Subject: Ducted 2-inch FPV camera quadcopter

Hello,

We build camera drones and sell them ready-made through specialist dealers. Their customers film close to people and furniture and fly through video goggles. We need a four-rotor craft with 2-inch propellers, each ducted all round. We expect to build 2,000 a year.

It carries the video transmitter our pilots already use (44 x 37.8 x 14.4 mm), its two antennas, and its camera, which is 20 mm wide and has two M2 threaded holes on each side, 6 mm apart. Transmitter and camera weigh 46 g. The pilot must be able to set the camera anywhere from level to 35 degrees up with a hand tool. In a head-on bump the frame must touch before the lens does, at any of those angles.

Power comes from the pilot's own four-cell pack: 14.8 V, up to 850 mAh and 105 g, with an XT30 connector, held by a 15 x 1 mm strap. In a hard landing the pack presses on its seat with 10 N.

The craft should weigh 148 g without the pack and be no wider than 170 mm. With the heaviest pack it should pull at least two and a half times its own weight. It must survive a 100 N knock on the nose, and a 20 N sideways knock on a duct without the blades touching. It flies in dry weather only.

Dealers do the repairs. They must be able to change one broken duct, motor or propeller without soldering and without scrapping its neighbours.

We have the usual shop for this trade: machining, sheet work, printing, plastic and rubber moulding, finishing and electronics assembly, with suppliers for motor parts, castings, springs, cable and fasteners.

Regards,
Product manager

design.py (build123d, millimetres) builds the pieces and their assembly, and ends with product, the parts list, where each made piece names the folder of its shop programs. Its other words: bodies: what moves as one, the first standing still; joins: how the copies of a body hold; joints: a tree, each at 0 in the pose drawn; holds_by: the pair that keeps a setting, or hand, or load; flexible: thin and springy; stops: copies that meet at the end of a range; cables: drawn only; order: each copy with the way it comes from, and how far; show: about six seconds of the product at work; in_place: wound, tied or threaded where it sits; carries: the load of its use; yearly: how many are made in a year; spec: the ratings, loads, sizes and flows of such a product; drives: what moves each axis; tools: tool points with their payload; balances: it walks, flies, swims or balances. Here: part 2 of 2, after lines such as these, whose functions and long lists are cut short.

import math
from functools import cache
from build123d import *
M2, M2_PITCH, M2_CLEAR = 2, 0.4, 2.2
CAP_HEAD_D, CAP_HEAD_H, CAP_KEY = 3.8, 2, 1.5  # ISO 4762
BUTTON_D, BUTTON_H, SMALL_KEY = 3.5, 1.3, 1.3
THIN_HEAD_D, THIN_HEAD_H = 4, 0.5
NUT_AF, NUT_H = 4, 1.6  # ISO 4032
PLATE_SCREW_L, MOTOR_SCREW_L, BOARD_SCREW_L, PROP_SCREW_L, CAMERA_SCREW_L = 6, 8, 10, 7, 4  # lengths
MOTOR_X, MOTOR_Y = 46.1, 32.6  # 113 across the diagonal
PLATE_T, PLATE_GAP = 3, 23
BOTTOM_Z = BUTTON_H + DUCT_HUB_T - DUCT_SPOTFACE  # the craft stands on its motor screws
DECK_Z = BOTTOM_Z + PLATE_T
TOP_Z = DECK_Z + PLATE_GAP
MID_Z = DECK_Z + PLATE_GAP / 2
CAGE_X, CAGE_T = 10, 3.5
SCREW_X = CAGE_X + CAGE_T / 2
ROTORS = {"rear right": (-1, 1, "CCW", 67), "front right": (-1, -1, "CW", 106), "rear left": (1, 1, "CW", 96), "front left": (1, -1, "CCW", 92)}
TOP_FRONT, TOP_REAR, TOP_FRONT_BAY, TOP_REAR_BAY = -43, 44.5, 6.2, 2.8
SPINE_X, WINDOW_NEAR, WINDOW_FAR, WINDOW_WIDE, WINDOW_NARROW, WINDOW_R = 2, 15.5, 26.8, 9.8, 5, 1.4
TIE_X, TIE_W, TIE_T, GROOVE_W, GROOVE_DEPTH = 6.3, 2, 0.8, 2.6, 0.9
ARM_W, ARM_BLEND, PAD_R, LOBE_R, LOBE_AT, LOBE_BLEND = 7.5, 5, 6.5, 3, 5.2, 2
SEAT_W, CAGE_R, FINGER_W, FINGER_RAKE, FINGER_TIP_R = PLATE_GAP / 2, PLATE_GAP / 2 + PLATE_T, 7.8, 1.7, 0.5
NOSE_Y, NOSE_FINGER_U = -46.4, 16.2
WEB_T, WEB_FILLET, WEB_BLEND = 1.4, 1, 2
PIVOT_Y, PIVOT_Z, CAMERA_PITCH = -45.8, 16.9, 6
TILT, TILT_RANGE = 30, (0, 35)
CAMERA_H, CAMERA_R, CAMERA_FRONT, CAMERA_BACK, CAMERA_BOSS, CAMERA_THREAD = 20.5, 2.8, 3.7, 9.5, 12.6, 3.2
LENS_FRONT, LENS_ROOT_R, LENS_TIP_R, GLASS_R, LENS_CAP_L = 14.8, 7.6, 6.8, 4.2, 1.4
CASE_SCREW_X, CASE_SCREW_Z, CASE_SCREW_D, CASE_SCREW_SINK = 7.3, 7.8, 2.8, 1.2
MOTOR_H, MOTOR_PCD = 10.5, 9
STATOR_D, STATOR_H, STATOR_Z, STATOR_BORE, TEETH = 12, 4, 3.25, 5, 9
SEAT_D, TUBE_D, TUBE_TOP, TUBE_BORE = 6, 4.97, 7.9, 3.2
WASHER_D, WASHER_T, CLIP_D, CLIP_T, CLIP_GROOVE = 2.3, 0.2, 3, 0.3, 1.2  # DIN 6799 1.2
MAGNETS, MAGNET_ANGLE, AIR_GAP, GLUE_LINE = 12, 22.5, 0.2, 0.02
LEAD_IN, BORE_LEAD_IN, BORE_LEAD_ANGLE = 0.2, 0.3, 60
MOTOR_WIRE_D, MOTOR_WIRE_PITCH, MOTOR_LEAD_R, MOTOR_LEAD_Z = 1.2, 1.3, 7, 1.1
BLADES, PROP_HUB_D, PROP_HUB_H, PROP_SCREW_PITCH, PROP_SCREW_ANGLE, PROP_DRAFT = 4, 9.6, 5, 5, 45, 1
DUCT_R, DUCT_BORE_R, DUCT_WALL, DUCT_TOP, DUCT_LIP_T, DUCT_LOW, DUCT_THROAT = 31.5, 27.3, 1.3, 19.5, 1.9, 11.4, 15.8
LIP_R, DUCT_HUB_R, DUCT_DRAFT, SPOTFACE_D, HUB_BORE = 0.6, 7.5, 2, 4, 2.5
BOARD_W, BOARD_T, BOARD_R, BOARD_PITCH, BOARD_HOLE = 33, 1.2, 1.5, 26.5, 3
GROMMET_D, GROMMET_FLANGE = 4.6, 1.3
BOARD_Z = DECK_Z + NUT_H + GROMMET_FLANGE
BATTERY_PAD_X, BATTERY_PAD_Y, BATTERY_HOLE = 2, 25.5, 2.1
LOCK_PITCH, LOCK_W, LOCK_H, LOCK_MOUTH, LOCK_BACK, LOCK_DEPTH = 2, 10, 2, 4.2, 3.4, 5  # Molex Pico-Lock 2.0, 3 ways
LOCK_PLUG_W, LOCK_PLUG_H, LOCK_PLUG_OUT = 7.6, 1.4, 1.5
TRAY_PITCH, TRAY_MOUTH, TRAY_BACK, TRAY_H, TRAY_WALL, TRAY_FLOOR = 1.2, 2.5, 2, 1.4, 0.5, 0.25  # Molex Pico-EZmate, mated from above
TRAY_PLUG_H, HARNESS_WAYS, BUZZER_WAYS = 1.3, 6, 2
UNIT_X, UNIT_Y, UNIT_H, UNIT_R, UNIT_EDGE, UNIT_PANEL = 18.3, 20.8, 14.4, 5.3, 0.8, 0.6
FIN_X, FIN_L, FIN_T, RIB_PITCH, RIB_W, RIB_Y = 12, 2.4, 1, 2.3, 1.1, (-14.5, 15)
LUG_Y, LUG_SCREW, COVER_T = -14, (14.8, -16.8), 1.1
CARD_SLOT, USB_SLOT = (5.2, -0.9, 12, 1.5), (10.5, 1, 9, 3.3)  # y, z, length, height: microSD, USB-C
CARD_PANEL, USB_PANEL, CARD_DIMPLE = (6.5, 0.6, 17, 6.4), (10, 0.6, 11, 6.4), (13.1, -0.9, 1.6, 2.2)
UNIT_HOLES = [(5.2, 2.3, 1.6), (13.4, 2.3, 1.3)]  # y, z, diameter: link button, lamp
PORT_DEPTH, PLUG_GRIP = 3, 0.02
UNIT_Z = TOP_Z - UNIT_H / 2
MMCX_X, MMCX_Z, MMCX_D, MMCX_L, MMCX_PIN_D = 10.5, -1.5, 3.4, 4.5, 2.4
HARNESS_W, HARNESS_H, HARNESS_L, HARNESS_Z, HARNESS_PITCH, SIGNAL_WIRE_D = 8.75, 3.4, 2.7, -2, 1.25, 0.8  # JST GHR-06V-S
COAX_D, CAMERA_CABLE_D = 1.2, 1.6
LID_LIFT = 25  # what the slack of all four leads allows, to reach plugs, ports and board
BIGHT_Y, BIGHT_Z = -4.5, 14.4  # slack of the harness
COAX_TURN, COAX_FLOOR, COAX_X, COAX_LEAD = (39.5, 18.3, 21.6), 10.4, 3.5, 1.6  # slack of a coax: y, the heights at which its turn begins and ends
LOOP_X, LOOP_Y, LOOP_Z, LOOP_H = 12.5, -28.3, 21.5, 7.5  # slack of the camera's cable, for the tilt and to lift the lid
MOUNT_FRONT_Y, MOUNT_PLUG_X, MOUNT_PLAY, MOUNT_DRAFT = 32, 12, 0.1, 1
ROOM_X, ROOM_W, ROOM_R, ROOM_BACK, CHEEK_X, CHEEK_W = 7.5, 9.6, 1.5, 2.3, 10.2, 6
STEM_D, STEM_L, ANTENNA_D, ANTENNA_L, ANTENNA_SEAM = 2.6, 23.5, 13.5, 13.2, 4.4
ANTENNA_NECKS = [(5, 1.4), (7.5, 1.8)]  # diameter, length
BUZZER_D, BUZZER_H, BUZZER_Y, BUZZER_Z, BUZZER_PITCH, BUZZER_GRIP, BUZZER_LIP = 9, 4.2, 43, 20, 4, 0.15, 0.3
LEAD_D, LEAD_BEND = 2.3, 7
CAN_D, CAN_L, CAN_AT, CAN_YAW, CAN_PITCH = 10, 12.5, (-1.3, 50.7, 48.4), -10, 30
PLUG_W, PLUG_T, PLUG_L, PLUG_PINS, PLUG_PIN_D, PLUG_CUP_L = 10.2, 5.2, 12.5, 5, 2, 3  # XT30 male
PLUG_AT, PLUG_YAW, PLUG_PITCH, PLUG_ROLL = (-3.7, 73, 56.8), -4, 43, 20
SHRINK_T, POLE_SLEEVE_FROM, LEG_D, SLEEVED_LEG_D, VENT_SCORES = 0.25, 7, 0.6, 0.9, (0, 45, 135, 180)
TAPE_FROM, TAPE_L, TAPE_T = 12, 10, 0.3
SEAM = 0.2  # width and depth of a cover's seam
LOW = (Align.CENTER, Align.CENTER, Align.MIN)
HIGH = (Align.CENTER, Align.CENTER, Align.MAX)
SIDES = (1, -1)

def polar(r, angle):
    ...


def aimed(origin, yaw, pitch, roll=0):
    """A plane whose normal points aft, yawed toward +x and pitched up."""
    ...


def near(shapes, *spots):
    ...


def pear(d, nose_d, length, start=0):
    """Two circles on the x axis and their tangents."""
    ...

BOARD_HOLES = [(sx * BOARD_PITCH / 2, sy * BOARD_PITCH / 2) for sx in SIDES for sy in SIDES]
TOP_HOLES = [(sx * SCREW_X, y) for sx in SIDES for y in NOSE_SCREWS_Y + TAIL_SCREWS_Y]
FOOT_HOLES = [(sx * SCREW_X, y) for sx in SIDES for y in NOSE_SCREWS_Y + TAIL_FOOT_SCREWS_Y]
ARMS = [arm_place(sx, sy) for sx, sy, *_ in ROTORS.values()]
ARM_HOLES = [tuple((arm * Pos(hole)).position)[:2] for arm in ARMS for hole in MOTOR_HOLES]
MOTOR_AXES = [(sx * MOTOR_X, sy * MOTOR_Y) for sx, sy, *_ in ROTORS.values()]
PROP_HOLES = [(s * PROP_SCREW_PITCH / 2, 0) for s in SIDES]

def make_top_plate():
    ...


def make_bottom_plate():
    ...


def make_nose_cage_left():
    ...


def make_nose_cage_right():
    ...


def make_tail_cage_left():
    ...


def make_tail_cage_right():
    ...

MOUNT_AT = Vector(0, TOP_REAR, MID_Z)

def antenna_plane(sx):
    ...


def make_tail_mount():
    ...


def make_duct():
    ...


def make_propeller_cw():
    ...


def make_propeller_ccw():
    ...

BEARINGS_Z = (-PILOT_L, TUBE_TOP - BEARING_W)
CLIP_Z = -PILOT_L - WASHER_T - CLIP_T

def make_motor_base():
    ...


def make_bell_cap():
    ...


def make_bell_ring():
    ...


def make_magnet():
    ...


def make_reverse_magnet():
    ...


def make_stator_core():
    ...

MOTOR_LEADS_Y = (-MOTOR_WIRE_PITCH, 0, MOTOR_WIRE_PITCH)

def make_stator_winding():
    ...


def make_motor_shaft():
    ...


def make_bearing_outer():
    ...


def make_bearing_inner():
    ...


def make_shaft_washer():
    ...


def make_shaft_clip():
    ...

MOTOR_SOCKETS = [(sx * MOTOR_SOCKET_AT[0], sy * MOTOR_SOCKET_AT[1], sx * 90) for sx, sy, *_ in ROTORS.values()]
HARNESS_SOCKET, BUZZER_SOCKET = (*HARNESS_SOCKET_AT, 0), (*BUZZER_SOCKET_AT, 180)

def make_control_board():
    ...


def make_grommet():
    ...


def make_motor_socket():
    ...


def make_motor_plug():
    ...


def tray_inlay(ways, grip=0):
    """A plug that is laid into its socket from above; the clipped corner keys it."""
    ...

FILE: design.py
def tray_socket(ways):
    with BuildPart() as socket:
        with Locations((0, (TRAY_BACK - TRAY_MOUTH) / 2)):
            Box(ways * TRAY_PITCH + 0.8 + 2 * TRAY_WALL, TRAY_BACK + TRAY_MOUTH, TRAY_H, align=LOW)
        add(tray_inlay(ways, PLUG_GRIP), mode=Mode.SUBTRACT)
        with Locations((0, -TRAY_MOUTH, TRAY_FLOOR + (TRAY_PLUG_H - SIGNAL_WIRE_D) / 2)):  # notches for the wires
            with GridLocations(TRAY_PITCH, 0, ways, 1):
                Box(SIGNAL_WIRE_D, 3 * TRAY_WALL, TRAY_H, align=LOW, mode=Mode.SUBTRACT)
    return socket.part


def tray_plug(ways):
    with BuildPart() as plug:
        add(tray_inlay(ways))
        chamfer(plug.edges().group_by(Axis.Z)[0], LEAD_IN)
    return plug.part


def make_harness_socket():
    return tray_socket(HARNESS_WAYS)


def make_harness_board_plug():
    return tray_plug(HARNESS_WAYS)


def make_buzzer_socket():
    return tray_socket(BUZZER_WAYS)


def make_buzzer_plug():
    return tray_plug(BUZZER_WAYS)


# Screws and nuts

def screw(length, head_d, head_h, key, rounding):
    with BuildPart() as part:
        Cylinder(head_d / 2, head_h, align=LOW)
        fillet(part.edges().group_by(Axis.Z)[-1], rounding)
        Cylinder(M2 / 2, length, align=HIGH)
        chamfer(part.edges().group_by(Axis.Z)[0], LEAD_IN)
        with BuildSketch(Plane.XY.offset(head_h)):
            RegularPolygon(key / 2, 6, major_radius=False)
        extrude(amount=-1, mode=Mode.SUBTRACT)
    return part.part


def make_plate_screw():
    return screw(PLATE_SCREW_L, THIN_HEAD_D, THIN_HEAD_H, SMALL_KEY, 0.25)


def make_motor_screw():
    return screw(MOTOR_SCREW_L, BUTTON_D, BUTTON_H, SMALL_KEY, 0.9)


def make_board_screw():
    return screw(BOARD_SCREW_L, BUTTON_D, BUTTON_H, SMALL_KEY, 0.9)


def make_propeller_screw():
    return screw(PROP_SCREW_L, CAP_HEAD_D, CAP_HEAD_H, CAP_KEY, 0.25)


def make_camera_screw():
    return screw(CAMERA_SCREW_L, CAP_HEAD_D, CAP_HEAD_H, CAP_KEY, 0.25)


def make_nut():
    with BuildPart() as nut:
        with BuildSketch():
            RegularPolygon(NUT_AF / 2, 6, major_radius=False)
        extrude(amount=NUT_H)
        Hole(M2 / 2)
    return nut.part


# Camera: it looks along -y, and its origin lies midway between its side screws

CASE_SCREWS = [(sx * CASE_SCREW_X, sz * CASE_SCREW_Z) for sx in SIDES for sz in SIDES]
CAMERA_HOLES = [(sx, sz * CAMERA_PITCH / 2) for sx in SIDES for sz in SIDES]


def make_camera_body():
    with BuildPart() as body:
        with BuildSketch(Plane.XZ.offset(CAMERA_FRONT)):
            RectangleRounded(2 * CAGE_X, CAMERA_H, CAMERA_R)
        extrude(amount=-CAMERA_FRONT - CAMERA_BACK)
        fillet(body.edges().group_by(Axis.Y)[-1], 1.5)
        fillet(body.edges().group_by(Axis.Y)[0], 0.4)
        for y in (-CAMERA_FRONT + 2.4, CAMERA_BACK - 2.4):  # seams of the front and back covers
            with BuildSketch(Plane.XZ.offset(-y)):
                Rectangle(2 * CAMERA_H, 2 * CAMERA_H)
                RectangleRounded(2 * CAGE_X - 0.4, CAMERA_H - 0.4, CAMERA_R - 0.2, mode=Mode.SUBTRACT)
            extrude(amount=0.2, mode=Mode.SUBTRACT)
        with Locations((0, 1.5, -CAMERA_H / 2)):  # cooling grooves
            with GridLocations(2, 0, 5, 1):
                Box(1.1, 9, 1.2, mode=Mode.SUBTRACT)
        with BuildSketch(Plane.XZ.offset(-CAMERA_BACK)):  # cable outlet
            RectangleRounded(8, 6, 2)
        extrude(amount=CAMERA_BACK - CAMERA_BOSS)
        with BuildSketch(Plane.XZ.offset(CAMERA_FRONT)):
            with Locations(*CASE_SCREWS):
                Circle(CASE_SCREW_D / 2)
        extrude(amount=-CASE_SCREW_SINK, mode=Mode.SUBTRACT)
        for sx, z in CAMERA_HOLES:
            with Locations(Plane((sx * CAGE_X, 0, z), z_dir=(sx, 0, 0))):
                Cylinder(M2 / 2, CAMERA_THREAD, align=HIGH, mode=Mode.SUBTRACT)
    return body.part


def make_lens_barrel():
    with BuildPart() as barrel:
        with BuildSketch() as section:
            Polygon((0, -CAMERA_FRONT), (0, 1 - LENS_FRONT), (GLASS_R, 1 - LENS_FRONT), (GLASS_R, -LENS_FRONT), (LENS_TIP_R, 0.3 - LENS_FRONT),
                    (LENS_ROOT_R, 5 - LENS_FRONT), (LENS_ROOT_R, -CAMERA_FRONT), align=None)
            fillet(near(section.vertices(), (LENS_TIP_R, -LENS_FRONT)), 0.6)
            with Locations((LENS_TIP_R, LENS_CAP_L - LENS_FRONT)):  # seam of the front cap
                Rectangle(LENS_ROOT_R - LENS_TIP_R, SEAM, align=Align.MIN, mode=Mode.SUBTRACT)
        revolve(axis=Axis.Y)
    return barrel.part


def make_lens_glass():
    with BuildPart() as glass:
        with BuildSketch():
            with BuildLine():
                Polyline((0, -LENS_FRONT - 0.4), (0, 1 - LENS_FRONT), (GLASS_R, 1 - LENS_FRONT), (GLASS_R, 0.5 - LENS_FRONT))
                TangentArc((0, -LENS_FRONT - 0.4), (GLASS_R, 0.5 - LENS_FRONT), tangent=(1, 0))
            make_face()
        revolve(axis=Axis.Y)
    return glass.part


def case_screw():
    with BuildPart() as head:
        Cylinder(CASE_SCREW_D / 2, CASE_SCREW_SINK - 0.3, align=LOW)
        fillet(head.edges().group_by(Axis.Z)[-1], 0.4)
        with BuildSketch(Plane.XY.offset(0.3)):
            RegularPolygon(SMALL_KEY / 2, 6, major_radius=False)
        extrude(amount=1, mode=Mode.SUBTRACT)
    return head.part


def make_camera_case_screw():
    return case_screw()


# Video unit, about its own centre

def unit_side(sx):
    return Plane((sx * UNIT_X, 0, 0), (0, 1, 0), (1, 0, 0))


def make_video_unit():
    with BuildPart() as unit:
        with BuildSketch():
            RectangleRounded(2 * UNIT_X, 2 * UNIT_Y, UNIT_R)
        extrude(amount=UNIT_H / 2, both=True)
        fillet(unit.edges().filter_by(Plane.XY), UNIT_EDGE)
        for side, end in ((1, LUG_Y), (-1, UNIT_Y)):  # seams of the camera cable's cover and of the bottom cover
            with BuildSketch(Plane.XY.offset(side * (UNIT_H / 2 - COVER_T))):
                with Locations((0, end)):
                    Rectangle(2 * UNIT_X, end + UNIT_Y, align=(Align.CENTER, Align.MAX))
                RectangleRounded(2 * (UNIT_X - SEAM), 2 * (UNIT_Y - SEAM), UNIT_R - SEAM, mode=Mode.SUBTRACT)
            extrude(amount=SEAM / 2, both=True, mode=Mode.SUBTRACT)
        for k in range(-2, 3):  # cooling fins on the front
            with BuildSketch(Plane.XY.offset(k * RIB_PITCH)):
                Polygon((-FIN_X, -UNIT_Y), (FIN_L - FIN_X, -UNIT_Y - FIN_L), (FIN_X - FIN_L, -UNIT_Y - FIN_L), (FIN_X, -UNIT_Y), align=None)
            extrude(amount=FIN_T / 2, both=True)
        for sx, (y, z, length, height) in ((-1, CARD_PANEL), (1, USB_PANEL)):
            with BuildSketch(unit_side(sx)):
                with Locations((y, z)):
                    RectangleRounded(length, height, 0.8)
                for k in range(-2, 3):
                    end = RIB_Y[1] if abs(k) == 2 else y - length / 2 - 0.8
                    with Locations(((RIB_Y[0] + end) / 2, k * RIB_PITCH + 0.3)):
                        SlotOverall(end - RIB_Y[0], RIB_W)
            extrude(amount=sx * UNIT_PANEL)
        with BuildSketch(unit_side(-1)):
            with Locations(CARD_SLOT[:2]):
                Rectangle(*CARD_SLOT[2:])
            for y, z, d in UNIT_HOLES:
                with Locations((y, z)):
                    Circle(d / 2)
        extrude(amount=PORT_DEPTH, both=True, mode=Mode.SUBTRACT)
        with BuildSketch(unit_side(-1).offset(-UNIT_PANEL)):
            with Locations(CARD_DIMPLE[:2]):
                RectangleRounded(*CARD_DIMPLE[2:], 0.3)
        extrude(amount=SEAM, mode=Mode.SUBTRACT)
        with BuildSketch(unit_side(1)):
            with Locations(USB_SLOT[:2]):
                SlotOverall(*USB_SLOT[2:])
        extrude(amount=PORT_DEPTH, both=True, mode=Mode.SUBTRACT)
        with Locations((0, LUG_Y, UNIT_H / 2)):  # rear edge of the camera cable's cover
            Box(2 * UNIT_X, SEAM, COVER_T, align=HIGH, mode=Mode.SUBTRACT)
        with Locations(*[(sx * LUG_SCREW[0], LUG_SCREW[1], UNIT_H / 2) for sx in SIDES]):
            Cylinder(CASE_SCREW_D / 2, CASE_SCREW_SINK, align=HIGH, mode=Mode.SUBTRACT)
        with BuildSketch(Plane.XZ.offset(-UNIT_Y)):  # harness port and MMCX sockets
            with Locations((0, HARNESS_Z)):
                Rectangle(HARNESS_W - PLUG_GRIP, HARNESS_H - PLUG_GRIP)
            with Locations(*[(sx * MMCX_X, MMCX_Z) for sx in SIDES]):
                Circle((MMCX_PIN_D - PLUG_GRIP) / 2)
        extrude(amount=PORT_DEPTH, mode=Mode.SUBTRACT)
    return unit.part


def make_card_socket():
    with BuildPart() as socket:
        with BuildSketch(unit_side(-1).offset(PORT_DEPTH)):
            with Locations(CARD_SLOT[:2]):
                Rectangle(*CARD_SLOT[2:])
        extrude(amount=-PORT_DEPTH)
    return socket.part


def make_usb_socket():
    with BuildPart() as socket:
        with BuildSketch(unit_side(1).offset(-PORT_DEPTH)):
            with Locations(USB_SLOT[:2]):
                SlotOverall(*USB_SLOT[2:])
        extrude(amount=PORT_DEPTH)
        with BuildSketch(unit_side(1)):
            with Locations(USB_SLOT[:2]):
                SlotOverall(8.3, 2.6)
                Rectangle(6.7, 0.7, mode=Mode.SUBTRACT)
        extrude(amount=0.5 - PORT_DEPTH, mode=Mode.SUBTRACT)
    return socket.part


def make_unit_case_screw():
    return case_screw()


def make_harness_plug():
    with BuildPart() as plug:
        with Locations((0, 0, -PORT_DEPTH)):
            Box(HARNESS_W, HARNESS_H, PORT_DEPTH + HARNESS_L, align=LOW)
        chamfer(plug.edges().group_by(Axis.Z)[0], 0.3)
        with Locations((0, -HARNESS_H / 2, HARNESS_L)):  # latch, which also keys it
            Box(4, 1.6, HARNESS_L - 0.3, align=HIGH)
    return plug.part


def make_antenna_plug():
    with BuildPart() as plug:
        Cylinder(MMCX_D / 2, MMCX_L, align=LOW)
        Cylinder(MMCX_PIN_D / 2, PORT_DEPTH, align=HIGH)
        chamfer(plug.edges().group_by(Axis.Z)[0] + plug.edges().group_by(Axis.Z)[-1], 0.3)
    return plug.part


def make_cable_tie():
    top, crest = UNIT_H / 2, UNIT_H / 2 + PLATE_T - GROOVE_DEPTH
    fin_y, fin_z, edge = -UNIT_Y - FIN_L, 2 * RIB_PITCH + FIN_T / 2, UNIT_EDGE * 0.6
    loop = [(-WINDOW_NEAR, crest), (edge - UNIT_Y, top), (fin_y, fin_z), (fin_y, -fin_z), (edge - UNIT_Y, -top), (UNIT_Y - edge, -top), (UNIT_Y, edge - top),
            (UNIT_Y, top - edge), (UNIT_Y - edge, top), (WINDOW_NEAR, crest)]
    with BuildPart() as tie:
        with BuildSketch(Plane.YZ):
            Polygon(*loop, align=None)
            offset(amount=TIE_T)
            Polygon(*loop, align=None, mode=Mode.SUBTRACT)
        extrude(amount=TIE_W / 2, both=True)
        with Locations((0, fin_y - 1.5, -2)):  # ratchet head
            Box(2 * TIE_W, 2.8, 4)
    return tie.part


def make_antenna():
    with BuildPart() as antenna:
        start = STEM_L + sum(length for _, length in ANTENNA_NECKS)
        with Locations((0, 0, start)):
            Cylinder(ANTENNA_D / 2, ANTENNA_L, align=LOW)
        fillet(antenna.edges().group_by(Axis.Z)[0], 2.6)
        fillet(antenna.edges().group_by(Axis.Z)[-1], 1.5)
        with BuildSketch(Plane.XY.offset(start + ANTENNA_SEAM)):
            Circle(ANTENNA_D)
            Circle(ANTENNA_D / 2 - 0.15, mode=Mode.SUBTRACT)
        extrude(amount=0.2, mode=Mode.SUBTRACT)
        for d, length in ANTENNA_NECKS[::-1]:
            start -= length
            with Locations((0, 0, start)):
                Cylinder(d / 2, length, align=LOW)
            fillet(antenna.edges().group_by(Axis.Z)[0], 0.7)
        Cylinder(STEM_D / 2, STEM_L, align=LOW)
    return antenna.part


def make_buzzer():
    with BuildPart() as buzzer:
        Cylinder(BUZZER_D / 2, BUZZER_H, align=HIGH)
        chamfer(buzzer.edges().filter_by(GeomType.CIRCLE), 0.3)
        Hole(0.8, 1)
        with Locations(*[(s * BUZZER_PITCH / 2, 0, -BUZZER_H) for s in SIDES]):
            Cylinder(0.3, 1, align=HIGH)
    return buzzer.part


def make_arm_tape():
    wires_x, wires_z = MOTOR_WIRE_PITCH + MOTOR_WIRE_D / 2 + 0.2, PLATE_T + MOTOR_WIRE_D + 0.4
    wrap = [(-ARM_W / 2, 0), (ARM_W / 2, 0), (ARM_W / 2, PLATE_T), (wires_x, wires_z), (-wires_x, wires_z), (-ARM_W / 2, PLATE_T)]
    with BuildPart() as tape:
        with BuildSketch(Plane.YZ):
            Polygon(*wrap, align=None)
            offset(amount=TAPE_T)
            Polygon(*wrap, align=None, mode=Mode.SUBTRACT)
        extrude(amount=TAPE_L)
    return tape.part


# Battery lead: the wires and the sleeve are drawn from the capacitor's end

CAN = aimed(CAN_AT, CAN_YAW, CAN_PITCH)
PLUG = aimed(PLUG_AT, PLUG_YAW, PLUG_PITCH, PLUG_ROLL)
CUP_R = LEAD_D / 2 + 0.2  # of a pin's solder cup, on which a leg of the capacitor lies
LEAD_UNDER_CAN = {1: (2.5, 5.9), -1: (-0.7, 6.2)}  # red, black

def lead_points(pole):
    """Corners of a lead's way: from its pad, up behind the top plate, under the capacitor, to its pin."""
    pad_x, z = pole * BATTERY_PAD_X, BOARD_Z + BOARD_T + LEAD_D / 2
    x = pole * (LEAD_D / 2 + 0.15)
    in_body = [(pad_x, BATTERY_PAD_Y - 1.5, z), (pad_x, MOUNT_FRONT_Y, z), (x, 42.6, 25.5), (x, 43.9, TOP_Z + 4.5)]
    under_can = [CAN.from_local_coords((*LEAD_UNDER_CAN[pole], along)) for along in (-4, CAN_L + 1.5)]
    to_pin = [PLUG.from_local_coords((pole * PLUG_PINS / 2, 0, -PLUG_CUP_L - along)) for along in (2.5, 0)]
    return [Vector(p) for p in in_body] + under_can + to_pin


def battery_wire(pole):
    points = [p - CAN.origin for p in lead_points(pole)]
    with BuildPart() as wire:
        with BuildLine():
            FilletPolyline(*points, radius=LEAD_BEND)
        with BuildSketch(Plane(points[0], z_dir=(0, 1, 0))):
            Circle(LEAD_D / 2)
        sweep()
        with Locations(points[0] + Vector(0, 1.5, 0)):  # the tinned core, soldered into its hole
            Cylinder(BATTERY_HOLE / 2 - 0.05, LEAD_D / 2 + BOARD_T, align=HIGH)
    return wire.part


def make_red_lead():
    return battery_wire(1)


def make_black_lead():
    return battery_wire(-1)


def make_pole_sleeve():
    """Covers the plus pole: the red lead's end, its solder cup and the capacitor's leg."""
    points = [p - CAN.origin for p in [CAN.from_local_coords((*LEAD_UNDER_CAN[1], POLE_SLEEVE_FROM)), *lead_points(1)[-3:]]]
    cup = Plane(PLUG.from_local_coords((PLUG_PINS / 2, 0, 0)) - CAN.origin, PLUG.x_dir, PLUG.z_dir)
    with BuildPart() as sleeve:
        with BuildLine():
            FilletPolyline(*points, radius=LEAD_BEND)
        with BuildSketch(Plane(points[0], z_dir=CAN.z_dir)):
            Circle(LEAD_D / 2 + SHRINK_T)
            Circle(LEAD_D / 2, mode=Mode.SUBTRACT)
        sweep()
        with BuildSketch(cup):
            add(pear(2 * (CUP_R + SHRINK_T), LEG_D + 2 * SHRINK_T, CUP_R + LEG_D / 2), rotation=-90)
            Circle(CUP_R - 0.1, mode=Mode.SUBTRACT)
        extrude(amount=-PLUG_CUP_L - 0.5)
        with BuildSketch(cup):
            add(pear(2 * CUP_R, LEG_D, CUP_R + LEG_D / 2), rotation=-90)
        extrude(amount=-PLUG_CUP_L, mode=Mode.SUBTRACT)
        with Locations(cup.location * Pos(0, -CUP_R - LEG_D / 2)):
            Cylinder(LEG_D / 2, PLUG_CUP_L + 1, align=HIGH, mode=Mode.SUBTRACT)
    return sleeve.part


def plug_outline(grow=0):
    with BuildSketch() as outline:
        Rectangle(PLUG_W + 2 * grow, PLUG_T + 2 * grow)
        chamfer(outline.vertices().group_by(Axis.X)[0], 1.4 + grow / 2)  # keys the minus side
        fillet(outline.vertices(), 0.4)
    return outline.sketch


def make_battery_plug():
    with BuildPart() as plug:
        extrude(plug_outline(), PLUG_L)
        extrude(Pos(0, 0, PLUG_L) * plug_outline(-0.6), -7, mode=Mode.SUBTRACT)
        with BuildSketch(Plane.XY.offset(2.5)):  # grip groove
            Rectangle(2 * PLUG_W, 2 * PLUG_W)
            add(plug_outline(-0.25), mode=Mode.SUBTRACT)
        extrude(amount=0.6, mode=Mode.SUBTRACT)
        with Locations(*[(s * PLUG_PINS / 2, 0) for s in SIDES]):
            Hole(PLUG_PIN_D / 2)
    return plug.part


def make_plug_pin():
    with BuildPart() as pin:
        Cylinder(PLUG_PIN_D / 2, PLUG_L - 1, align=LOW)
        fillet(pin.edges().group_by(Axis.Z)[-1], 0.6)
        Cylinder(CUP_R, PLUG_CUP_L, align=HIGH)
    return pin.part


def make_capacitor():
    with BuildPart() as can:
        Cylinder(CAN_D / 2, CAN_L, align=LOW)
        fillet(can.edges().filter_by(GeomType.CIRCLE), 0.7)
        with Locations((0, 0, CAN_L - 2.2)):  # rolled seal
            Torus(CAN_D / 2 + 0.4, 0.8, mode=Mode.SUBTRACT)
        Cylinder(CAN_D / 2 - 1.7, 0.4, align=LOW, mode=Mode.SUBTRACT)
    return can.part


def make_capacitor_vent():
    with BuildPart() as vent:
        with Locations((0, 0, 0.1)):
            Cylinder(CAN_D / 2 - 1.7, 0.3, align=LOW)
        with Locations(*[Rot(0, 0, angle) for angle in VENT_SCORES]):
            Box(CAN_D / 2, 0.25, 0.5, align=(Align.MIN, Align.CENTER, Align.CENTER), mode=Mode.SUBTRACT)
    return vent.part


def make_lead_sleeve():
    def round_can(grow):
        with BuildSketch() as section:
            Circle(CAN_D / 2 + grow)
            with Locations(*LEAD_UNDER_CAN.values()):
                Circle(LEAD_D / 2 + grow + 0.25)
            make_hull()
        return section.sketch

    def skin(grow):
        plug = Plane(CAN.location.inverse() * PLUG.location)
        with BuildPart() as solid:
            extrude(round_can(grow), CAN_L)
            loft([Plane.XY.offset(CAN_L) * round_can(grow), plug * plug_outline(grow)], ruled=True)
            extrude(plug * plug_outline(grow), PLUG_L, dir=plug.z_dir)
        return solid.part

    with BuildPart() as sleeve:
        add(skin(SHRINK_T))
        add(skin(0), mode=Mode.SUBTRACT)
    return sleeve.part


# Places

CAMERA = Pos(0, PIVOT_Y, PIVOT_Z) * Rot(-TILT, 0, 0) * Pos(0, 0, CAMERA_PITCH / 2)
UNIT = Pos(0, 0, UNIT_Z)
AFT, UPSIDE_DOWN = Rot(-90, 0, 0), Rot(180, 0, 0)
MOTORS = [Pos(0, 0, DECK_Z) * arm for arm in ARMS]
BELLS = [Pos(sx * MOTOR_X, sy * MOTOR_Y, DECK_Z) * Rot(0, 0, angle) for sx, sy, _, angle in ROTORS.values()]
SENSES = [sense for _, _, sense, _ in ROTORS.values()]
BUZZER = Plane((MOUNT_PLUG_X, BUZZER_Y, BUZZER_Z), (0, 1, 0), (1, 0, 0)).location


def socket_place(x, y, angle):
    return Pos(x, y, BOARD_Z + BOARD_T) * Rot(0, 0, angle)


def cage_place(sx, y):
    return Plane((sx * CAGE_X, y, MID_Z), (0, 1, 0), (1, 0, 0)).location


if __name__ == "__main__":
    duct, base, core, winding, cap, ring = make_duct(), make_motor_base(), make_stator_core(), make_stator_winding(), make_bell_cap(), make_bell_ring()
    magnet, shaft, outer, inner, washer, clip = make_magnet(), make_motor_shaft(), make_bearing_outer(), make_bearing_inner(), make_shaft_washer(), make_shaft_clip()
    reverse_magnet, motor_socket, motor_plug = make_reverse_magnet(), make_motor_socket(), make_motor_plug()
    prop_cw, prop_ccw, tape, grommet, nut = make_propeller_cw(), make_propeller_ccw(), make_arm_tape(), make_grommet(), make_nut()
    plate_screw, motor_screw, board_screw, prop_screw, camera_screw = make_plate_screw(), make_motor_screw(), make_board_screw(), make_propeller_screw(), make_camera_screw()
    camera_case_screw, unit_case_screw, tie, antenna, mmcx, pin = make_camera_case_screw(), make_unit_case_screw(), make_cable_tie(), make_antenna(), make_antenna_plug(), make_plug_pin()
    assembly = Compound(children=[
        Pos(0, 0, BOTTOM_Z) * make_bottom_plate(),  # Bottom plate-1
        Pos(0, 0, TOP_Z) * make_top_plate(),  # Top plate-1
        cage_place(1, NOSE_Y) * make_nose_cage_left(),  # Nose cage left-1
        cage_place(-1, NOSE_Y) * make_nose_cage_right(),  # Nose cage right-1
        cage_place(1, TOP_REAR) * make_tail_cage_left(),  # Tail cage left-1
        cage_place(-1, TOP_REAR) * make_tail_cage_right(),  # Tail cage right-1
        Pos(MOUNT_AT) * make_tail_mount(),  # Tail mount-1
        *[Pos(x, y, BOTTOM_Z) * UPSIDE_DOWN * plate_screw for x, y in FOOT_HOLES],  # Plate screw
        *[Pos(x, y, TOP_Z + PLATE_T) * plate_screw for x, y in TOP_HOLES],  # Plate screw
        *[Pos(0, 0, BOTTOM_Z) * arm * duct for arm in ARMS],  # Duct
        *[Pos(x, y, BUTTON_H) * UPSIDE_DOWN * motor_screw for x, y in ARM_HOLES],  # Motor screw
        *[arm * Pos(TAPE_FROM, 0, BOTTOM_Z) * tape for arm in ARMS],  # Arm tape
        *[motor * base for motor in MOTORS],  # Motor base
        *[motor * core for motor in MOTORS],  # Stator core
        *[motor * winding for motor in MOTORS],  # Stator winding
        *[motor * Pos(0, 0, z) * outer for motor in MOTORS for z in BEARINGS_Z],  # Bearing outer ring
        *[bell * Pos(0, 0, z) * inner for bell in BELLS for z in BEARINGS_Z],  # Bearing inner ring
        *[bell * shaft for bell in BELLS],  # Motor shaft
        *[bell * Pos(0, 0, z) * washer for bell in BELLS for z in (CLIP_Z + CLIP_T, TUBE_TOP)],  # Shaft washer
        *[bell * Pos(0, 0, CLIP_Z) * clip for bell in BELLS],  # Shaft clip
        *[bell * cap for bell in BELLS],  # Bell cap
        *[bell * ring for bell in BELLS],  # Bell ring
        *[bell * Rot(0, 0, k * 360 / MAGNETS) * magnet for bell in BELLS for k in range(0, MAGNETS, 2)],  # Magnet
        *[bell * Rot(0, 0, k * 360 / MAGNETS) * reverse_magnet for bell in BELLS for k in range(1, MAGNETS, 2)],  # Reverse magnet
        *[bell * Pos(0, 0, MOTOR_H) * prop_cw for bell, sense in zip(BELLS, SENSES) if sense == "CW"],  # Propeller CW
        *[bell * Pos(0, 0, MOTOR_H) * prop_ccw for bell, sense in zip(BELLS, SENSES) if sense == "CCW"],  # Propeller CCW
        *[bell * Pos(x, y, MOTOR_H + PROP_HUB_H) * prop_screw for bell in BELLS for x, y in PROP_HOLES],  # Propeller screw
        Pos(0, 0, BOARD_Z) * make_control_board(),  # Control board-1
        *[socket_place(*socket) * motor_socket for socket in MOTOR_SOCKETS],  # Motor socket
        *[socket_place(*socket) * motor_plug for socket in MOTOR_SOCKETS],  # Motor plug
        socket_place(*HARNESS_SOCKET) * make_harness_socket(),  # Harness socket-1
        socket_place(*HARNESS_SOCKET) * make_harness_board_plug(),  # Harness board plug-1
        socket_place(*BUZZER_SOCKET) * make_buzzer_socket(),  # Buzzer socket-1
        socket_place(*BUZZER_SOCKET) * make_buzzer_plug(),  # Buzzer plug-1
        *[Pos(x, y, BOARD_Z) * grommet for x, y in BOARD_HOLES],  # Grommet
        *[Pos(x, y, BOTTOM_Z) * UPSIDE_DOWN * board_screw for x, y in BOARD_HOLES],  # Board screw
        *[Pos(x, y, z) * nut for z in (DECK_Z, BOARD_Z + BOARD_T + GROMMET_FLANGE) for x, y in BOARD_HOLES],  # Nut
        CAMERA * make_camera_body(),  # Camera body-1
        CAMERA * make_lens_barrel(),  # Lens barrel-1
        CAMERA * make_lens_glass(),  # Lens glass-1
        *[CAMERA * Pos(x, CASE_SCREW_SINK - CAMERA_FRONT, z) * Rot(90, 0, 0) * camera_case_screw for x, z in CASE_SCREWS],  # Camera case screw
        *[CAMERA * Pos(sx * (CAGE_X + WEB_T), 0, z) * Rot(0, sx * 90, 0) * camera_screw for sx, z in CAMERA_HOLES],  # Camera screw
        UNIT * make_video_unit(),  # Video unit-1
        UNIT * make_card_socket(),  # Card socket-1
        UNIT * make_usb_socket(),  # USB socket-1
        *[UNIT * Pos(sx * LUG_SCREW[0], LUG_SCREW[1], UNIT_H / 2 - CASE_SCREW_SINK) * unit_case_screw for sx in SIDES],  # Unit case screw
        *[UNIT * Pos(sx * TIE_X, 0, 0) * tie for sx in SIDES],  # Cable tie
        UNIT * Pos(0, UNIT_Y, HARNESS_Z) * AFT * make_harness_plug(),  # Harness plug-1
        *[UNIT * Pos(sx * MMCX_X, UNIT_Y, MMCX_Z) * AFT * mmcx for sx in SIDES],  # Antenna plug
        *[antenna_plane(sx).location * antenna for sx in SIDES],  # Antenna
        BUZZER * make_buzzer(),  # Buzzer-1
        Pos(CAN_AT) * make_red_lead(),  # Red lead-1
        Pos(CAN_AT) * make_black_lead(),  # Black lead-1
        PLUG.location * make_battery_plug(),  # Battery plug-1
        *[PLUG.location * Pos(s * PLUG_PINS / 2, 0, 0) * pin for s in SIDES],  # Plug pin
        Pos(CAN_AT) * make_pole_sleeve(),  # Pole sleeve-1
        CAN.location * make_capacitor(),  # Capacitor-1
        CAN.location * make_capacitor_vent(),  # Capacitor vent-1
        CAN.location * make_lead_sleeve(),  # Lead sleeve-1
    ])


def copies(name, count, group=0):
    """The names of one group of so many copies."""
    return [f"{name}-{group * count + n + 1}" for n in range(count)]


def xyz(v):
    return [round(c, 3) for c in v]


def run(d, finish, *stations):
    """A cable through (point, direction) or (point, direction, body) stations."""
    return {"d": d, "finish": finish, "through": [[s[2] if len(s) > 2 else "frame", xyz(s[0]), xyz(Vector(s[1]).normalized())] for s in stations]}


def m2_screw(name, length, finish, grams):
    """Each has a dry nylon patch on its thread: liquid thread lock would crack the polycarbonate."""
    return {"bought": f"{name} M2x{length} with nylon thread-locking patch", "material": "steel", "finish": finish, "grams": grams,
            "threads": [{"male": True, "d": M2, "pitch": M2_PITCH, "from": [0, 0, 0], "to": [0, 0, -length]}]}


def phase_wire(k, n):
    """Wire n of motor k: from its coil along the arm, under the tape, and up to its plug."""
    arm, socket = MOTORS[k], socket_place(*MOTOR_SOCKETS[k])
    along, flat = (arm * Pos(1, 0)).position - arm.position, MOTOR_WIRE_D / 2 + 0.15
    on_arm = lambda x, z: (arm * Pos(x, MOTOR_LEADS_Y[n], z)).position
    plug = (socket * Pos((1 - n) * LOCK_PITCH, -LOCK_MOUTH - LOCK_PLUG_OUT, LOCK_H / 2)).position
    free, inward = on_arm(TAPE_FROM + TAPE_L, flat), Vector(-plug.X, 0, 0).normalized()
    chord = (plug - free).normalized()
    middle = (free + plug) / 2 + Vector(0, 0, 1).cross(chord) * (n - 1) * 0.25  # the wires fan out
    return run(MOTOR_WIRE_D, "black rubber", (on_arm(MOTOR_LEAD_R, MOTOR_LEAD_Z), along), (on_arm(TAPE_FROM, flat), along), (free, along),
               (middle, chord * 3.3 - along - inward), (plug, inward))


def tray_wire_end(socket, ways, n):
    return (socket_place(*socket) * Pos(((ways - 1) / 2 - n) * TRAY_PITCH, TRAY_WALL - TRAY_MOUTH, TRAY_FLOOR + TRAY_PLUG_H / 2)).position


def harness_wire(n, colour):
    """From the board's left side forward, round a flat bight under the video unit, and up into its rear."""
    start, port = tray_wire_end(HARNESS_SOCKET, HARNESS_WAYS, n), Vector((n - (HARNESS_WAYS - 1) / 2) * HARNESS_PITCH, UNIT_Y + HARNESS_L, UNIT_Z + HARNESS_Z)
    half, rise = (start.X - port.X) / 2, (port.Z - BIGHT_Z) / 2
    return run(SIGNAL_WIRE_D, f"{colour} rubber", (start, (0, -1, 0)), ((start.X, start.Y - 5.5, BIGHT_Z), (0, -1, 0)), ((start.X, BIGHT_Y, BIGHT_Z), (0, -1, 0)),
               ((start.X - half, BIGHT_Y - half, BIGHT_Z), (-1, 0, 0)), ((port.X, BIGHT_Y, BIGHT_Z), (0, 1, 0)), ((port.X, port.Y, BIGHT_Z), (0, 1, 0)),
               ((port.X, port.Y + rise, BIGHT_Z + rise), (0, 0, 1)), (port, (0, -1, 0)))


def buzzer_wire(n, colour):
    start, leg = tray_wire_end(BUZZER_SOCKET, BUZZER_WAYS, n), (BUZZER * Pos(SIDES[n] * BUZZER_PITCH / 2, 0, -BUZZER_H - 1)).position
    z, out = BIGHT_Z - 0.1, n * TRAY_PITCH
    return run(SIGNAL_WIRE_D, f"{colour} rubber", (start, (0, 1, 0)), ((7.5, 17.2 - out, z), (1, 0.15, 0)), ((12.3 + out, 22, z), (0, 1, 0)),
               ((leg.X, MOUNT_FRONT_Y - 0.5, z + out), (-0.25, 1, 0)), ((leg.X, leg.Y - 4, z + out), (0, 1, 0)), (leg, (0, 0, 1)))


def antenna_coax(sx):
    """One turn in the tail mount, beside the battery lead."""
    stem, (y, low, high) = antenna_plane(sx), COAX_TURN
    small, large = (low - COAX_FLOOR) / 2, (high - COAX_FLOOR) / 2
    turn = [((0, y, low), (0, -1, 0)), ((0, y - small, low - small), (0, 0, -1)), ((0, y, COAX_FLOOR), (0, 1, 0)), ((0, y + large, high - large), (0, 0, 1)), ((0, y, high), (0, -1, 0))]
    return run(COAX_D, "black rubber", (stem.origin, -stem.z_dir), *[(Vector(at) + Vector(sx * (COAX_X + k * COAX_LEAD / 4), 0, 0), way) for k, (at, way) in enumerate(turn)],
               ((sx * (ROOM_X - 1), MOUNT_FRONT_Y, high), (sx * 0.55, -1, 0)), ((sx * MMCX_X, UNIT_Y + MMCX_L, UNIT_Z + MMCX_Z), (0, -1, 0)))


def camera_cable():
    """From the camera's back, once round the room behind it, and up into the video unit."""
    left, right, top = (LOOP_X, LOOP_Y, LOOP_Z), (-LOOP_X, LOOP_Y, LOOP_Z), (0, LOOP_Y, LOOP_Z + LOOP_H)
    return run(CAMERA_CABLE_D, "black rubber", ((CAMERA * Pos(0, CAMERA_BOSS, 0)).position, (0, *polar(1, -TILT)), "camera"), ((5, LOOP_Y + 0.5, 12.8), (1, 0.1, 0.4)),
               (left, (0, 0, 1)), (top, (-1, 0, 0)), (right, (0, 0, -1)), ((-6, LOOP_Y + 2, 14.7), (1, 0.6, -0.2)), ((0, 2 - UNIT_Y, UNIT_Z - UNIT_H / 2), (0.1, 1, 0.9)))


def capacitor_leg(pole):
    """Sleeved up to its solder cup."""
    x = pole * PLUG_PINS / 2
    return run(SLEEVED_LEG_D, "black rubber", (CAN.from_local_coords((x, 0, CAN_L)), CAN.z_dir), (PLUG.from_local_coords((x, -CUP_R - LEG_D / 2, -PLUG_CUP_L)), PLUG.z_dir))


def magnets(k):
    return [copies(name, MAGNETS // 2, k) for name in ("Magnet", "Reverse magnet")]


def motor_steps(k):
    n, up, down = k + 1, [0, 0, 1], [0, 0, -1]
    bearing = lambda i: [f"Bearing outer ring-{2 * k + i}", f"Bearing inner ring-{2 * k + i}"]
    return [{"group": f"bell {n}", "steps": [
                {"put": [f"Bell cap-{n}"]}, {"put": [f"Motor shaft-{n}"], "from": down, "travel": 8}, {"put": [f"Bell ring-{n}"], "from": down, "travel": 12},
                *[{"put": pole, "from": down, "travel": 10} for pole in magnets(k)],  # once cured, the bell is balanced with epoxy putty between its magnets
                {"put": [f"Shaft washer-{2 * k + 2}"], "from": down, "travel": 12}]},
            {"group": f"motor {n}", "steps": [
                {"put": [f"Motor base-{n}"]}, {"put": bearing(1), "from": down, "travel": 4}, {"put": bearing(2), "from": up, "travel": 4},
                {"put": [f"Stator core-{n}", f"Stator winding-{n}"], "from": up, "travel": 10}, {"put": [f"@bell {n}"], "from": up, "travel": 12},
                {"put": [f"Shaft washer-{2 * k + 1}"], "from": down, "travel": 3},
                {"put": [f"Shaft clip-{n}"], "from": xyz((*polar(-1, list(ROTORS.values())[k][3]), 0)), "travel": 8}]},
            {"put": [f"Duct-{n}"], "path": [[0, 0, -3], xyz((ARMS[k] * Pos(-42, 0)).position - ARMS[k].position)]},
            {"put": [f"@motor {n}"], "from": up, "travel": 25},
            {"put": copies("Motor screw", 4, k), "from": down, "travel": 10}]


def rotor_joins(k):
    n = k + 1
    return [[f"Stator core-{n}", f"Motor base-{n}", "glue"], [f"Motor shaft-{n}", f"Bell cap-{n}", "press"],  # the motor's glue is an epoxy that bears 180 C
            *[[f"Bell ring-{n}", f"Bell cap-{n}", how] for how in ("press", "glue")],  # the spigot centres the ring, the bond at its shoulder holds it
            [f"Shaft clip-{n}", f"Motor shaft-{n}", "snap"], [f"Arm tape-{n}", "Bottom plate-1", "glue"],
            *[[ring, f"Motor base-{n}", "press"] for ring in copies("Bearing outer ring", 2, k)],  # lightly, between a shoulder and a washer
            *[[ring, f"Motor shaft-{n}", "press"] for ring in copies("Bearing inner ring", 2, k)],  # a push fit, so that the bell pulls out
            *[[magnet, f"Bell ring-{n}", "glue"] for pole in magnets(k) for magnet in pole]]


PROPELLERS = [f"Propeller {sense}-{SENSES[:k + 1].count(sense)}" for k, sense in enumerate(SENSES)]
CAMERA_UNIT = ["Camera body-1", "Lens barrel-1", "Lens glass-1", *copies("Camera case screw", 4)]
VIDEO_UNIT = ["Video unit-1", "Card socket-1", "USB socket-1", *copies("Unit case screw", 2)]
BOARD_PLUGS = {**dict(zip(copies("Motor plug", 4), copies("Motor socket", 4))), "Harness board plug-1": "Harness socket-1", "Buzzer plug-1": "Buzzer socket-1"}
FOOT_SCREWS = {end: [f"Plate screw-{n + 1}" for n, (_, y) in enumerate(FOOT_HOLES) if y * end > 0] for end in SIDES}
CAMERA_NAME, UNIT_NAME = "DJI FPV camera, 2.1 mm f/2.1", "DJI FPV Air Unit video transmitter, 7.4-17.6 V, 7 W"
STATOR_NAME, BEARING_NAME = "wound brushless motor stator 1204, 9 slots, 5000 KV, 16.8 V, 8 A peak", "miniature ball bearing 681X ZZ, 1.5 x 4 x 2"
PLUG_NAME, CAN_NAME = "XT30 battery plug, male, 30 A peak", "electrolytic capacitor 330 uF 35 V, low ESR, 10 x 12.5"
TORQUE_PER_AMP, RATED_A, PEAK_A, LOADED_RPM = 60 / (2 * math.pi * 5000), 4, 8, 50000  # 5000 KV
SPIN = {f"{name} rotor": 1 if sense == "CCW" else -1 for name, (_, _, sense, _) in ROTORS.items()}
UP, DOWN, LEFT, RIGHT = [0, 0, 1], [0, 0, -1], [1, 0, 0], [-1, 0, 0]

product = {
    "name": "Ducted 2-inch FPV cinewhoop quadcopter",
    "yearly": 2000,
    "pieces": {
        "Bottom plate": {"folder": "bottom_plate", "material": "aluminium 7075-T6", "finish": "#2b2b2e anodised"},
        "Top plate": {"folder": "top_plate", "material": "aluminium 7075-T6", "finish": "#3a3a3e anodised"},
        "Nose cage left": {"folder": "nose_cage_left", "material": "aluminium 7075-T6", "finish": "aluminium"},
        "Nose cage right": {"folder": "nose_cage_right", "material": "aluminium 7075-T6", "finish": "aluminium"},
        "Tail cage left": {"folder": "tail_cage_left", "material": "aluminium 7075-T6", "finish": "aluminium"},
        "Tail cage right": {"folder": "tail_cage_right", "material": "aluminium 7075-T6", "finish": "aluminium"},
        "Tail mount": {"folder": "tail_mount", "material": "TPU", "finish": "#e9e7e2 plastic"},
        "Duct": {"folder": "duct", "material": "PC", "finish": "#e8ebf4 plastic"},
        "Propeller CW": {"folder": "propeller_cw", "material": "PA6", "finish": "#e6e7ee plastic"},
        "Propeller CCW": {"folder": "propeller_ccw", "material": "PA6", "finish": "#e6e7ee plastic"},
        "Motor base": {"folder": "motor_base", "material": "aluminium 6061-T6", "finish": "gold anodised"},
        "Bell cap": {"folder": "bell_cap", "material": "aluminium 6061-T6", "finish": "gold anodised"},
        "Bell ring": {"folder": "bell_ring", "material": "free-cutting steel 11SMnPb30", "finish": "#7d7672 nickel"},
        "Control board": {"folder": "control_board", "material": "FR4", "finish": "black plastic"},
        "Stator core": {"bought": STATOR_NAME, "material": "silicon steel", "finish": "dark grey paint", "grams": 1.5},
        "Stator winding": {"bought": STATOR_NAME, "material": "copper", "finish": "copper", "grams": 0.9},
        "Magnet": {"bought": "arc magnet N52H, 4 x 2.7 x 1.1, north pole on the concave face", "material": "neodymium", "finish": "nickel", "grams": 0.086},
        "Reverse magnet": {"bought": "arc magnet N52H, 4 x 2.7 x 1.1, south pole on the concave face", "material": "neodymium", "finish": "nickel", "grams": 0.086},
        "Motor shaft": {"bought": "ground motor shaft 1.5 x 16 with a flanged, knurled 2 mm collar and clip groove", "material": "hardened stainless steel 420", "finish": "steel", "grams": 0.25},
        "Bearing outer ring": {"bought": BEARING_NAME, "material": "bearing steel", "finish": "steel", "grams": 0.09},
        "Bearing inner ring": {"bought": BEARING_NAME, "material": "bearing steel", "finish": "steel", "grams": 0.04},
        "Shaft washer": {"bought": "brass shim washer 1.5 x 2.3 x 0.2", "material": "brass", "finish": "brass", "grams": 0.004},
        "Shaft clip": {"bought": "E-clip DIN 6799 1.2", "material": "spring steel", "finish": "blackened steel", "grams": 0.01, "flexible": True},
        "Arm tape": {"bought": "acetate cloth tape, 10 wide", "material": "fabric", "finish": "black fabric", "grams": 0.06, "flexible": True},
        "Plate screw": m2_screw("thin-head hexagon socket screw", PLATE_SCREW_L, "nickel", 0.17),
        "Motor screw": m2_screw("button head hexagon socket screw", MOTOR_SCREW_L, "blackened steel", 0.23),
        "Board screw": m2_screw("button head hexagon socket screw", BOARD_SCREW_L, "blackened steel", 0.27),
        "Propeller screw": m2_screw("socket cap screw", PROP_SCREW_L, "#6f6862 paint", 0.27),
        "Camera screw": m2_screw("socket cap screw", CAMERA_SCREW_L, "blackened steel", 0.2),
        "Nut": {"bought": "ISO4032 M2", "finish": "blackened steel"},
        "Grommet": {"bought": "silicone damping grommet M2 for a 3 mm hole", "material": "silicone", "finish": "black rubber", "grams": 0.04},
        "Camera body": {"bought": CAMERA_NAME, "material": "aluminium", "finish": "#c4c7cb paint", "grams": 5.4, "threads": [
            {"male": False, "d": M2, "pitch": M2_PITCH, "from": [sx * CAGE_X, 0, z], "to": [sx * (CAGE_X - CAMERA_THREAD), 0, z]} for sx, z in CAMERA_HOLES]},
        "Lens barrel": {"bought": CAMERA_NAME, "material": "aluminium", "finish": "#2a2a2f paint", "grams": 2.5},
        "Lens glass": {"bought": CAMERA_NAME, "material": "glass", "finish": "#0d0809 plastic", "grams": 0.2},
        "Camera case screw": {"bought": CAMERA_NAME, "material": "steel", "finish": "blackened steel", "grams": 0.03},
        "Video unit": {"bought": UNIT_NAME, "material": "aluminium", "finish": "#c4c7cb paint", "grams": 37},
        "Card socket": {"bought": UNIT_NAME, "material": "plastic", "finish": "black plastic", "grams": 0.2},
        "USB socket": {"bought": UNIT_NAME, "material": "plastic", "finish": "black plastic", "grams": 0.3},
        "Unit case screw": {"bought": UNIT_NAME, "material": "steel", "finish": "blackened steel", "grams": 0.03},
        "Cable tie": {"bought": "cable tie 2 x 150, nylon", "material": "pa66", "finish": "black plastic", "grams": 0.26, "flexible": True},
        "Harness plug": {"bought": "keyed harness plug JST GHR-06V-S", "material": "nylon", "finish": "white plastic", "grams": 0.15},
        "Harness board plug": {"bought": "keyed harness plug Molex Pico-EZmate, 6 ways", "material": "nylon", "finish": "black plastic", "grams": 0.06},
        "Harness socket": {"bought": "keyed socket Molex Pico-EZmate, 6 ways, 2.5 A", "material": "tinned brass in nylon", "finish": "#e4dcc4 plastic", "grams": 0.05},
        "Buzzer plug": {"bought": "keyed plug Molex Pico-EZmate, 2 ways", "material": "nylon", "finish": "black plastic", "grams": 0.03},
        "Buzzer socket": {"bought": "keyed socket Molex Pico-EZmate, 2 ways, 3 A", "material": "tinned brass in nylon", "finish": "#e4dcc4 plastic", "grams": 0.03},
        "Motor plug": {"bought": "keyed plug Molex Pico-Lock 2.0, 3 ways", "material": "nylon", "finish": "black plastic", "grams": 0.11},
        "Motor socket": {"bought": "keyed socket Molex Pico-Lock 2.0, 3 ways, 6.5 A rms", "material": "tinned brass in nylon", "finish": "black plastic", "grams": 0.17},
        "Antenna plug": {"bought": "MMCX coaxial plug, straight, on its antenna's lead", "material": "brass", "finish": "gold", "grams": 0.4},
        "Antenna": {"bought": "5.8 GHz circularly polarised antenna with a 60 mm lead", "material": "plastic", "finish": "black plastic", "grams": 3.3},
        "Buzzer": {"bought": "magnetic buzzer 9 x 4.2, 5 V 30 mA", "material": "plastic", "finish": "black plastic", "grams": 0.6},
        "Red lead": {"bought": "silicone wire 18 AWG, red", "material": "copper in silicone", "finish": "#e5301e rubber", "grams": 0.9},
        "Black lead": {"bought": "silicone wire 18 AWG, black", "material": "copper in silicone", "finish": "black rubber", "grams": 0.9},
        "Battery plug": {"bought": PLUG_NAME, "material": "nylon", "finish": "#f0c04a plastic", "grams": 0.4},
        "Plug pin": {"bought": PLUG_NAME, "material": "brass", "finish": "gold", "grams": 0.3},
        "Capacitor": {"bought": CAN_NAME, "material": "aluminium", "finish": "#26272e plastic", "grams": 1.4},
        "Capacitor vent": {"bought": CAN_NAME, "material": "aluminium", "finish": "aluminium", "grams": 0.03},
        "Pole sleeve": {"bought": "black heat-shrink sleeve 4.8 mm", "material": "polyolefin", "finish": "black rubber", "grams": 0.04, "flexible": True},
        "Lead sleeve": {"bought": "clear heat-shrink sleeve 14 mm", "material": "polyolefin", "finish": "clear", "grams": 0.25, "flexible": True},
    },
    "bodies": {
        "frame": ["Bottom plate-1"],
        **{f"{name} rotor": [f"Bell cap-{k + 1}", f"Bell ring-{k + 1}", f"Motor shaft-{k + 1}", f"Shaft clip-{k + 1}", PROPELLERS[k], *sum(magnets(k), []),
                             *copies("Bearing inner ring", 2, k), *copies("Shaft washer", 2, k), *copies("Propeller screw", 2, k)] for k, name in enumerate(ROTORS)},
        "camera": CAMERA_UNIT + copies("Camera screw", 4),
    },
    "joins": [
        *[join for k in range(len(ROTORS)) for join in rotor_joins(k)],
        *[[grommet, "Control board-1", "snap"] for grommet in copies("Grommet", 4)],
        *[[tie, held, "tie"] for tie in copies("Cable tie", 2) for held in ("Video unit-1", "Top plate-1")],
        *[[plug, "Video unit-1", "press"] for plug in ("Harness plug-1", *copies("Antenna plug", 2))],  # they latch in their sockets
        *[join for plug, socket in BOARD_PLUGS.items() for join in ([plug, socket, "press"], [socket, "Control board-1", "solder"])],
        ["Buzzer-1", "Tail mount-1", "press"], *[[antenna, "Tail mount-1", "clamp"] for antenna in copies("Antenna", 2)],
        *[[lead, end, "solder"] for lead, pin in (("Red lead-1", "Plug pin-1"), ("Black lead-1", "Plug pin-2")) for end in ("Control board-1", pin)],
        ["Pole sleeve-1", "Red lead-1", "crimp"], ["Lead sleeve-1", "Capacitor-1", "crimp"], ["Lead sleeve-1", "Battery plug-1", "crimp"],  # shrunk on by heat
    ],
    "joints": [
        *[{"name": f"{name} rotor", "type": "hinge", "on": "frame", "moves": f"{name} rotor", "at": [x, y, DECK_Z + STATOR_Z], "axis": UP} for name, (x, y) in zip(ROTORS, MOTOR_AXES)],
        {"name": "camera tilt", "type": "hinge", "on": "frame", "moves": "camera", "at": [0, PIVOT_Y, PIVOT_Z], "axis": RIGHT, "range": [end - TILT for end in TILT_RANGE],
         "holds_by": ["Camera screw-1", "Nose cage left-1"]},
    ],
    "stops": [{"joint": "camera tilt", "at": end - TILT, "between": ["Camera screw-1", "Nose cage left-1"]} for end in TILT_RANGE],

    # A rotor lifts about 2.2 N at full speed, and 0.66 N, a quarter of craft and pack, at 27,000 rpm and 2.2 A. The peak is for bursts of seconds;
    #   the propeller's wash cools the stator through the cap's windows and the open underside.
    "drives": [{"joint": f"{name} rotor", "by": [f"Stator core-{k + 1}", f"Bell ring-{k + 1}"], "rated": round(RATED_A * TORQUE_PER_AMP, 4), "peak": round(PEAK_A * TORQUE_PER_AMP, 4),
                "speed": 6 * LOADED_RPM} for k, name in enumerate(ROTORS)],
    "tools": [{"on": "Top plate-1", "at": [0, 0, TOP_Z + PLATE_T], "payload_kg": 0.105}],  # the 850 mAh pack, on the pilot's strap
    "carries": [{"on": ["Top plate-1"], "newtons": 10}],  # the pack in a hard landing
    "balances": True,  # it flies
    # VBAT: four-cell pack, 14.8 V (16.8 full), 6 A in hover and 28 A at most, by the XT30 plug and the 18 AWG leads; a suppressor diode clamps it, and a 0.5 milliohm
    #   shunt in the return lets the flight controller limit the current. It feeds the four bridges, whose 60 A transistors outlast a stalled rotor until its
    #   controller cuts it (each motor 8 A peak, 6.5 A rms a phase, by three wires and a keyed plug; no brake or encoder, the idle phase is sensed).
    # 10 V, 0.8 A: step-down converter on the board; feeds the four gate drivers, and the video unit (0.7 A) by the harness, which has a keyed plug at each end.
    # 5 V, 0.5 A: step-down converter or USB, each through a diode; feeds the buzzer (two wires and a keyed plug, switched by a transistor) and the 3.3 V regulator.
    #   A TVS array at the USB socket clamps its supply and both data lines.
    # 3.3 V, 0.3 A: flight controller, gyro and the four speed controllers' processors, all on the board.
    # The camera hangs on the video unit by its coaxial bundle, each antenna by its coax. The harness also carries the serial link and the control signal.
    # Stop: the radio's disarm command or a lost link cuts all four bridges; pulling the plug isolates them.
    # As on all such craft there is no fuse; the flight controller measures the pack and sounds the buzzer when it runs low.
    "cables": [
        *[phase_wire(k, n) for k in range(len(ROTORS)) for n in range(3)],
        *[harness_wire(n, colour) for n, colour in enumerate(("red", "black", "white", "grey", "brown", "yellow"))],
        *[buzzer_wire(n, colour) for n, colour in enumerate(("black", "red"))],
        *[antenna_coax(sx) for sx in SIDES],
        camera_cable(),
        *[capacitor_leg(pole) for pole in SIDES],
    ],
    "order": [
        {"put": ["Bottom plate-1"]},
        {"put": copies("Board screw", 4), "from": DOWN, "travel": 12},
        {"put": copies("Nut", 4), "from": UP, "travel": 10},
        *[step for k in range(len(ROTORS)) for step in motor_steps(k)],
        {"group": "tail", "steps": [
            {"put": ["Tail mount-1"]},  # each antenna's plug is first passed through the side, and hangs out at the front
            *[{"put": [f"Antenna-{n + 1}"], "from": xyz(antenna_plane(sx).z_dir), "travel": 12} for n, sx in enumerate(SIDES)], {"put": ["Buzzer-1"], "from": LEFT, "travel": 8},
            {"put": ["Tail cage left-1"], "from": LEFT, "travel": 15}, {"put": ["Tail cage right-1"], "from": RIGHT, "travel": 15}]},
        {"put": ["@tail"], "from": UP, "travel": 30},
        {"put": FOOT_SCREWS[1], "from": DOWN, "travel": 8},
        {"group": "nose", "steps": [
            {"put": CAMERA_UNIT}, {"put": ["Nose cage left-1"], "from": LEFT, "travel": 6}, {"put": copies("Camera screw", 2), "from": LEFT, "travel": 8},
            {"put": ["Nose cage right-1"], "from": RIGHT, "travel": 6}, {"put": copies("Camera screw", 2, 1), "from": RIGHT, "travel": 8}]},
        {"put": ["@nose"], "from": UP, "travel": 30},
        {"put": FOOT_SCREWS[-1], "from": DOWN, "travel": 8},
        {"group": "board", "steps": [
            {"put": ["Control board-1"]}, {"put": list(BOARD_PLUGS.values()), "from": UP, "travel": 4}, {"put": copies("Grommet", 4), "from": UP, "travel": 6},
            {"put": ["Red lead-1"], "from": UP, "travel": 10}, {"put": ["Black lead-1"], "path": [[0, 0, LOCK_H + BOARD_T + 0.3], [-20, 0, 0]]},
            {"put": ["Battery plug-1", *copies("Plug pin", 2)], "from": xyz(PLUG.z_dir), "travel": 10},
            {"put": ["Capacitor-1", "Capacitor vent-1"], "from": xyz(-CAN.y_dir), "travel": 15},
            {"put": ["Pole sleeve-1"], "in_place": "threaded"}, {"put": ["Lead sleeve-1"], "in_place": "threaded"}]},
        {"put": ["@board"], "from": UP, "travel": 40},
        {"put": copies("Nut", 4, 1), "from": UP, "travel": 6},
        *[{"put": [f"Motor plug-{k + 1}"], "from": [sx, 0, 0], "travel": LOCK_DEPTH + 1} for k, (sx, *_) in enumerate(ROTORS.values())],
        {"put": ["Harness board plug-1", "Buzzer plug-1"], "from": UP, "travel": 4},
        {"put": copies("Arm tape", 4), "in_place": "wound"},
        {"group": "lid", "steps": [
            {"put": ["Top plate-1"]}, {"put": VIDEO_UNIT, "from": DOWN, "travel": 10}, {"put": copies("Cable tie", 2), "in_place": "tied"},
            {"put": ["Harness plug-1", *copies("Antenna plug", 2)], "from": [0, 1, 0], "travel": 6}]},  # with the lid held above the frame, on the leads' slack
        {"put": ["@lid"], "from": UP, "travel": LID_LIFT},
        {"put": copies("Plate screw", 8, 1), "from": UP, "travel": 8},
        {"put": PROPELLERS, "from": UP, "travel": 12},
        {"put": copies("Propeller screw", 8), "from": UP, "travel": 9},
    ],
    "show": [
        {"move": {"camera tilt": -25}, "seconds": 0.8},
        {"move": {"camera tilt": 0}, "seconds": 0.8},
        {"move": {joint: 360 * way for joint, way in SPIN.items()}, "seconds": 1.2},
        {"move": {joint: 3600 * way for joint, way in SPIN.items()}, "seconds": 3.2, "steady": True},
    ],
    "spec": {"grams": 148, "size": [155.2, None, None], "volts": 14.8, "loads": [  # knocks in flight
        {"on": "Nose cage left-1", "newtons": 100, "way": [0, 1, 0], "at": [SCREW_X, NOSE_Y - CAGE_R, MID_Z]},
        {"on": "Duct-4", "newtons": 20, "way": RIGHT, "at": [MOTOR_X + DUCT_R, -MOTOR_Y, BOTTOM_Z + DUCT_TOP - LIP_R]}]},
}
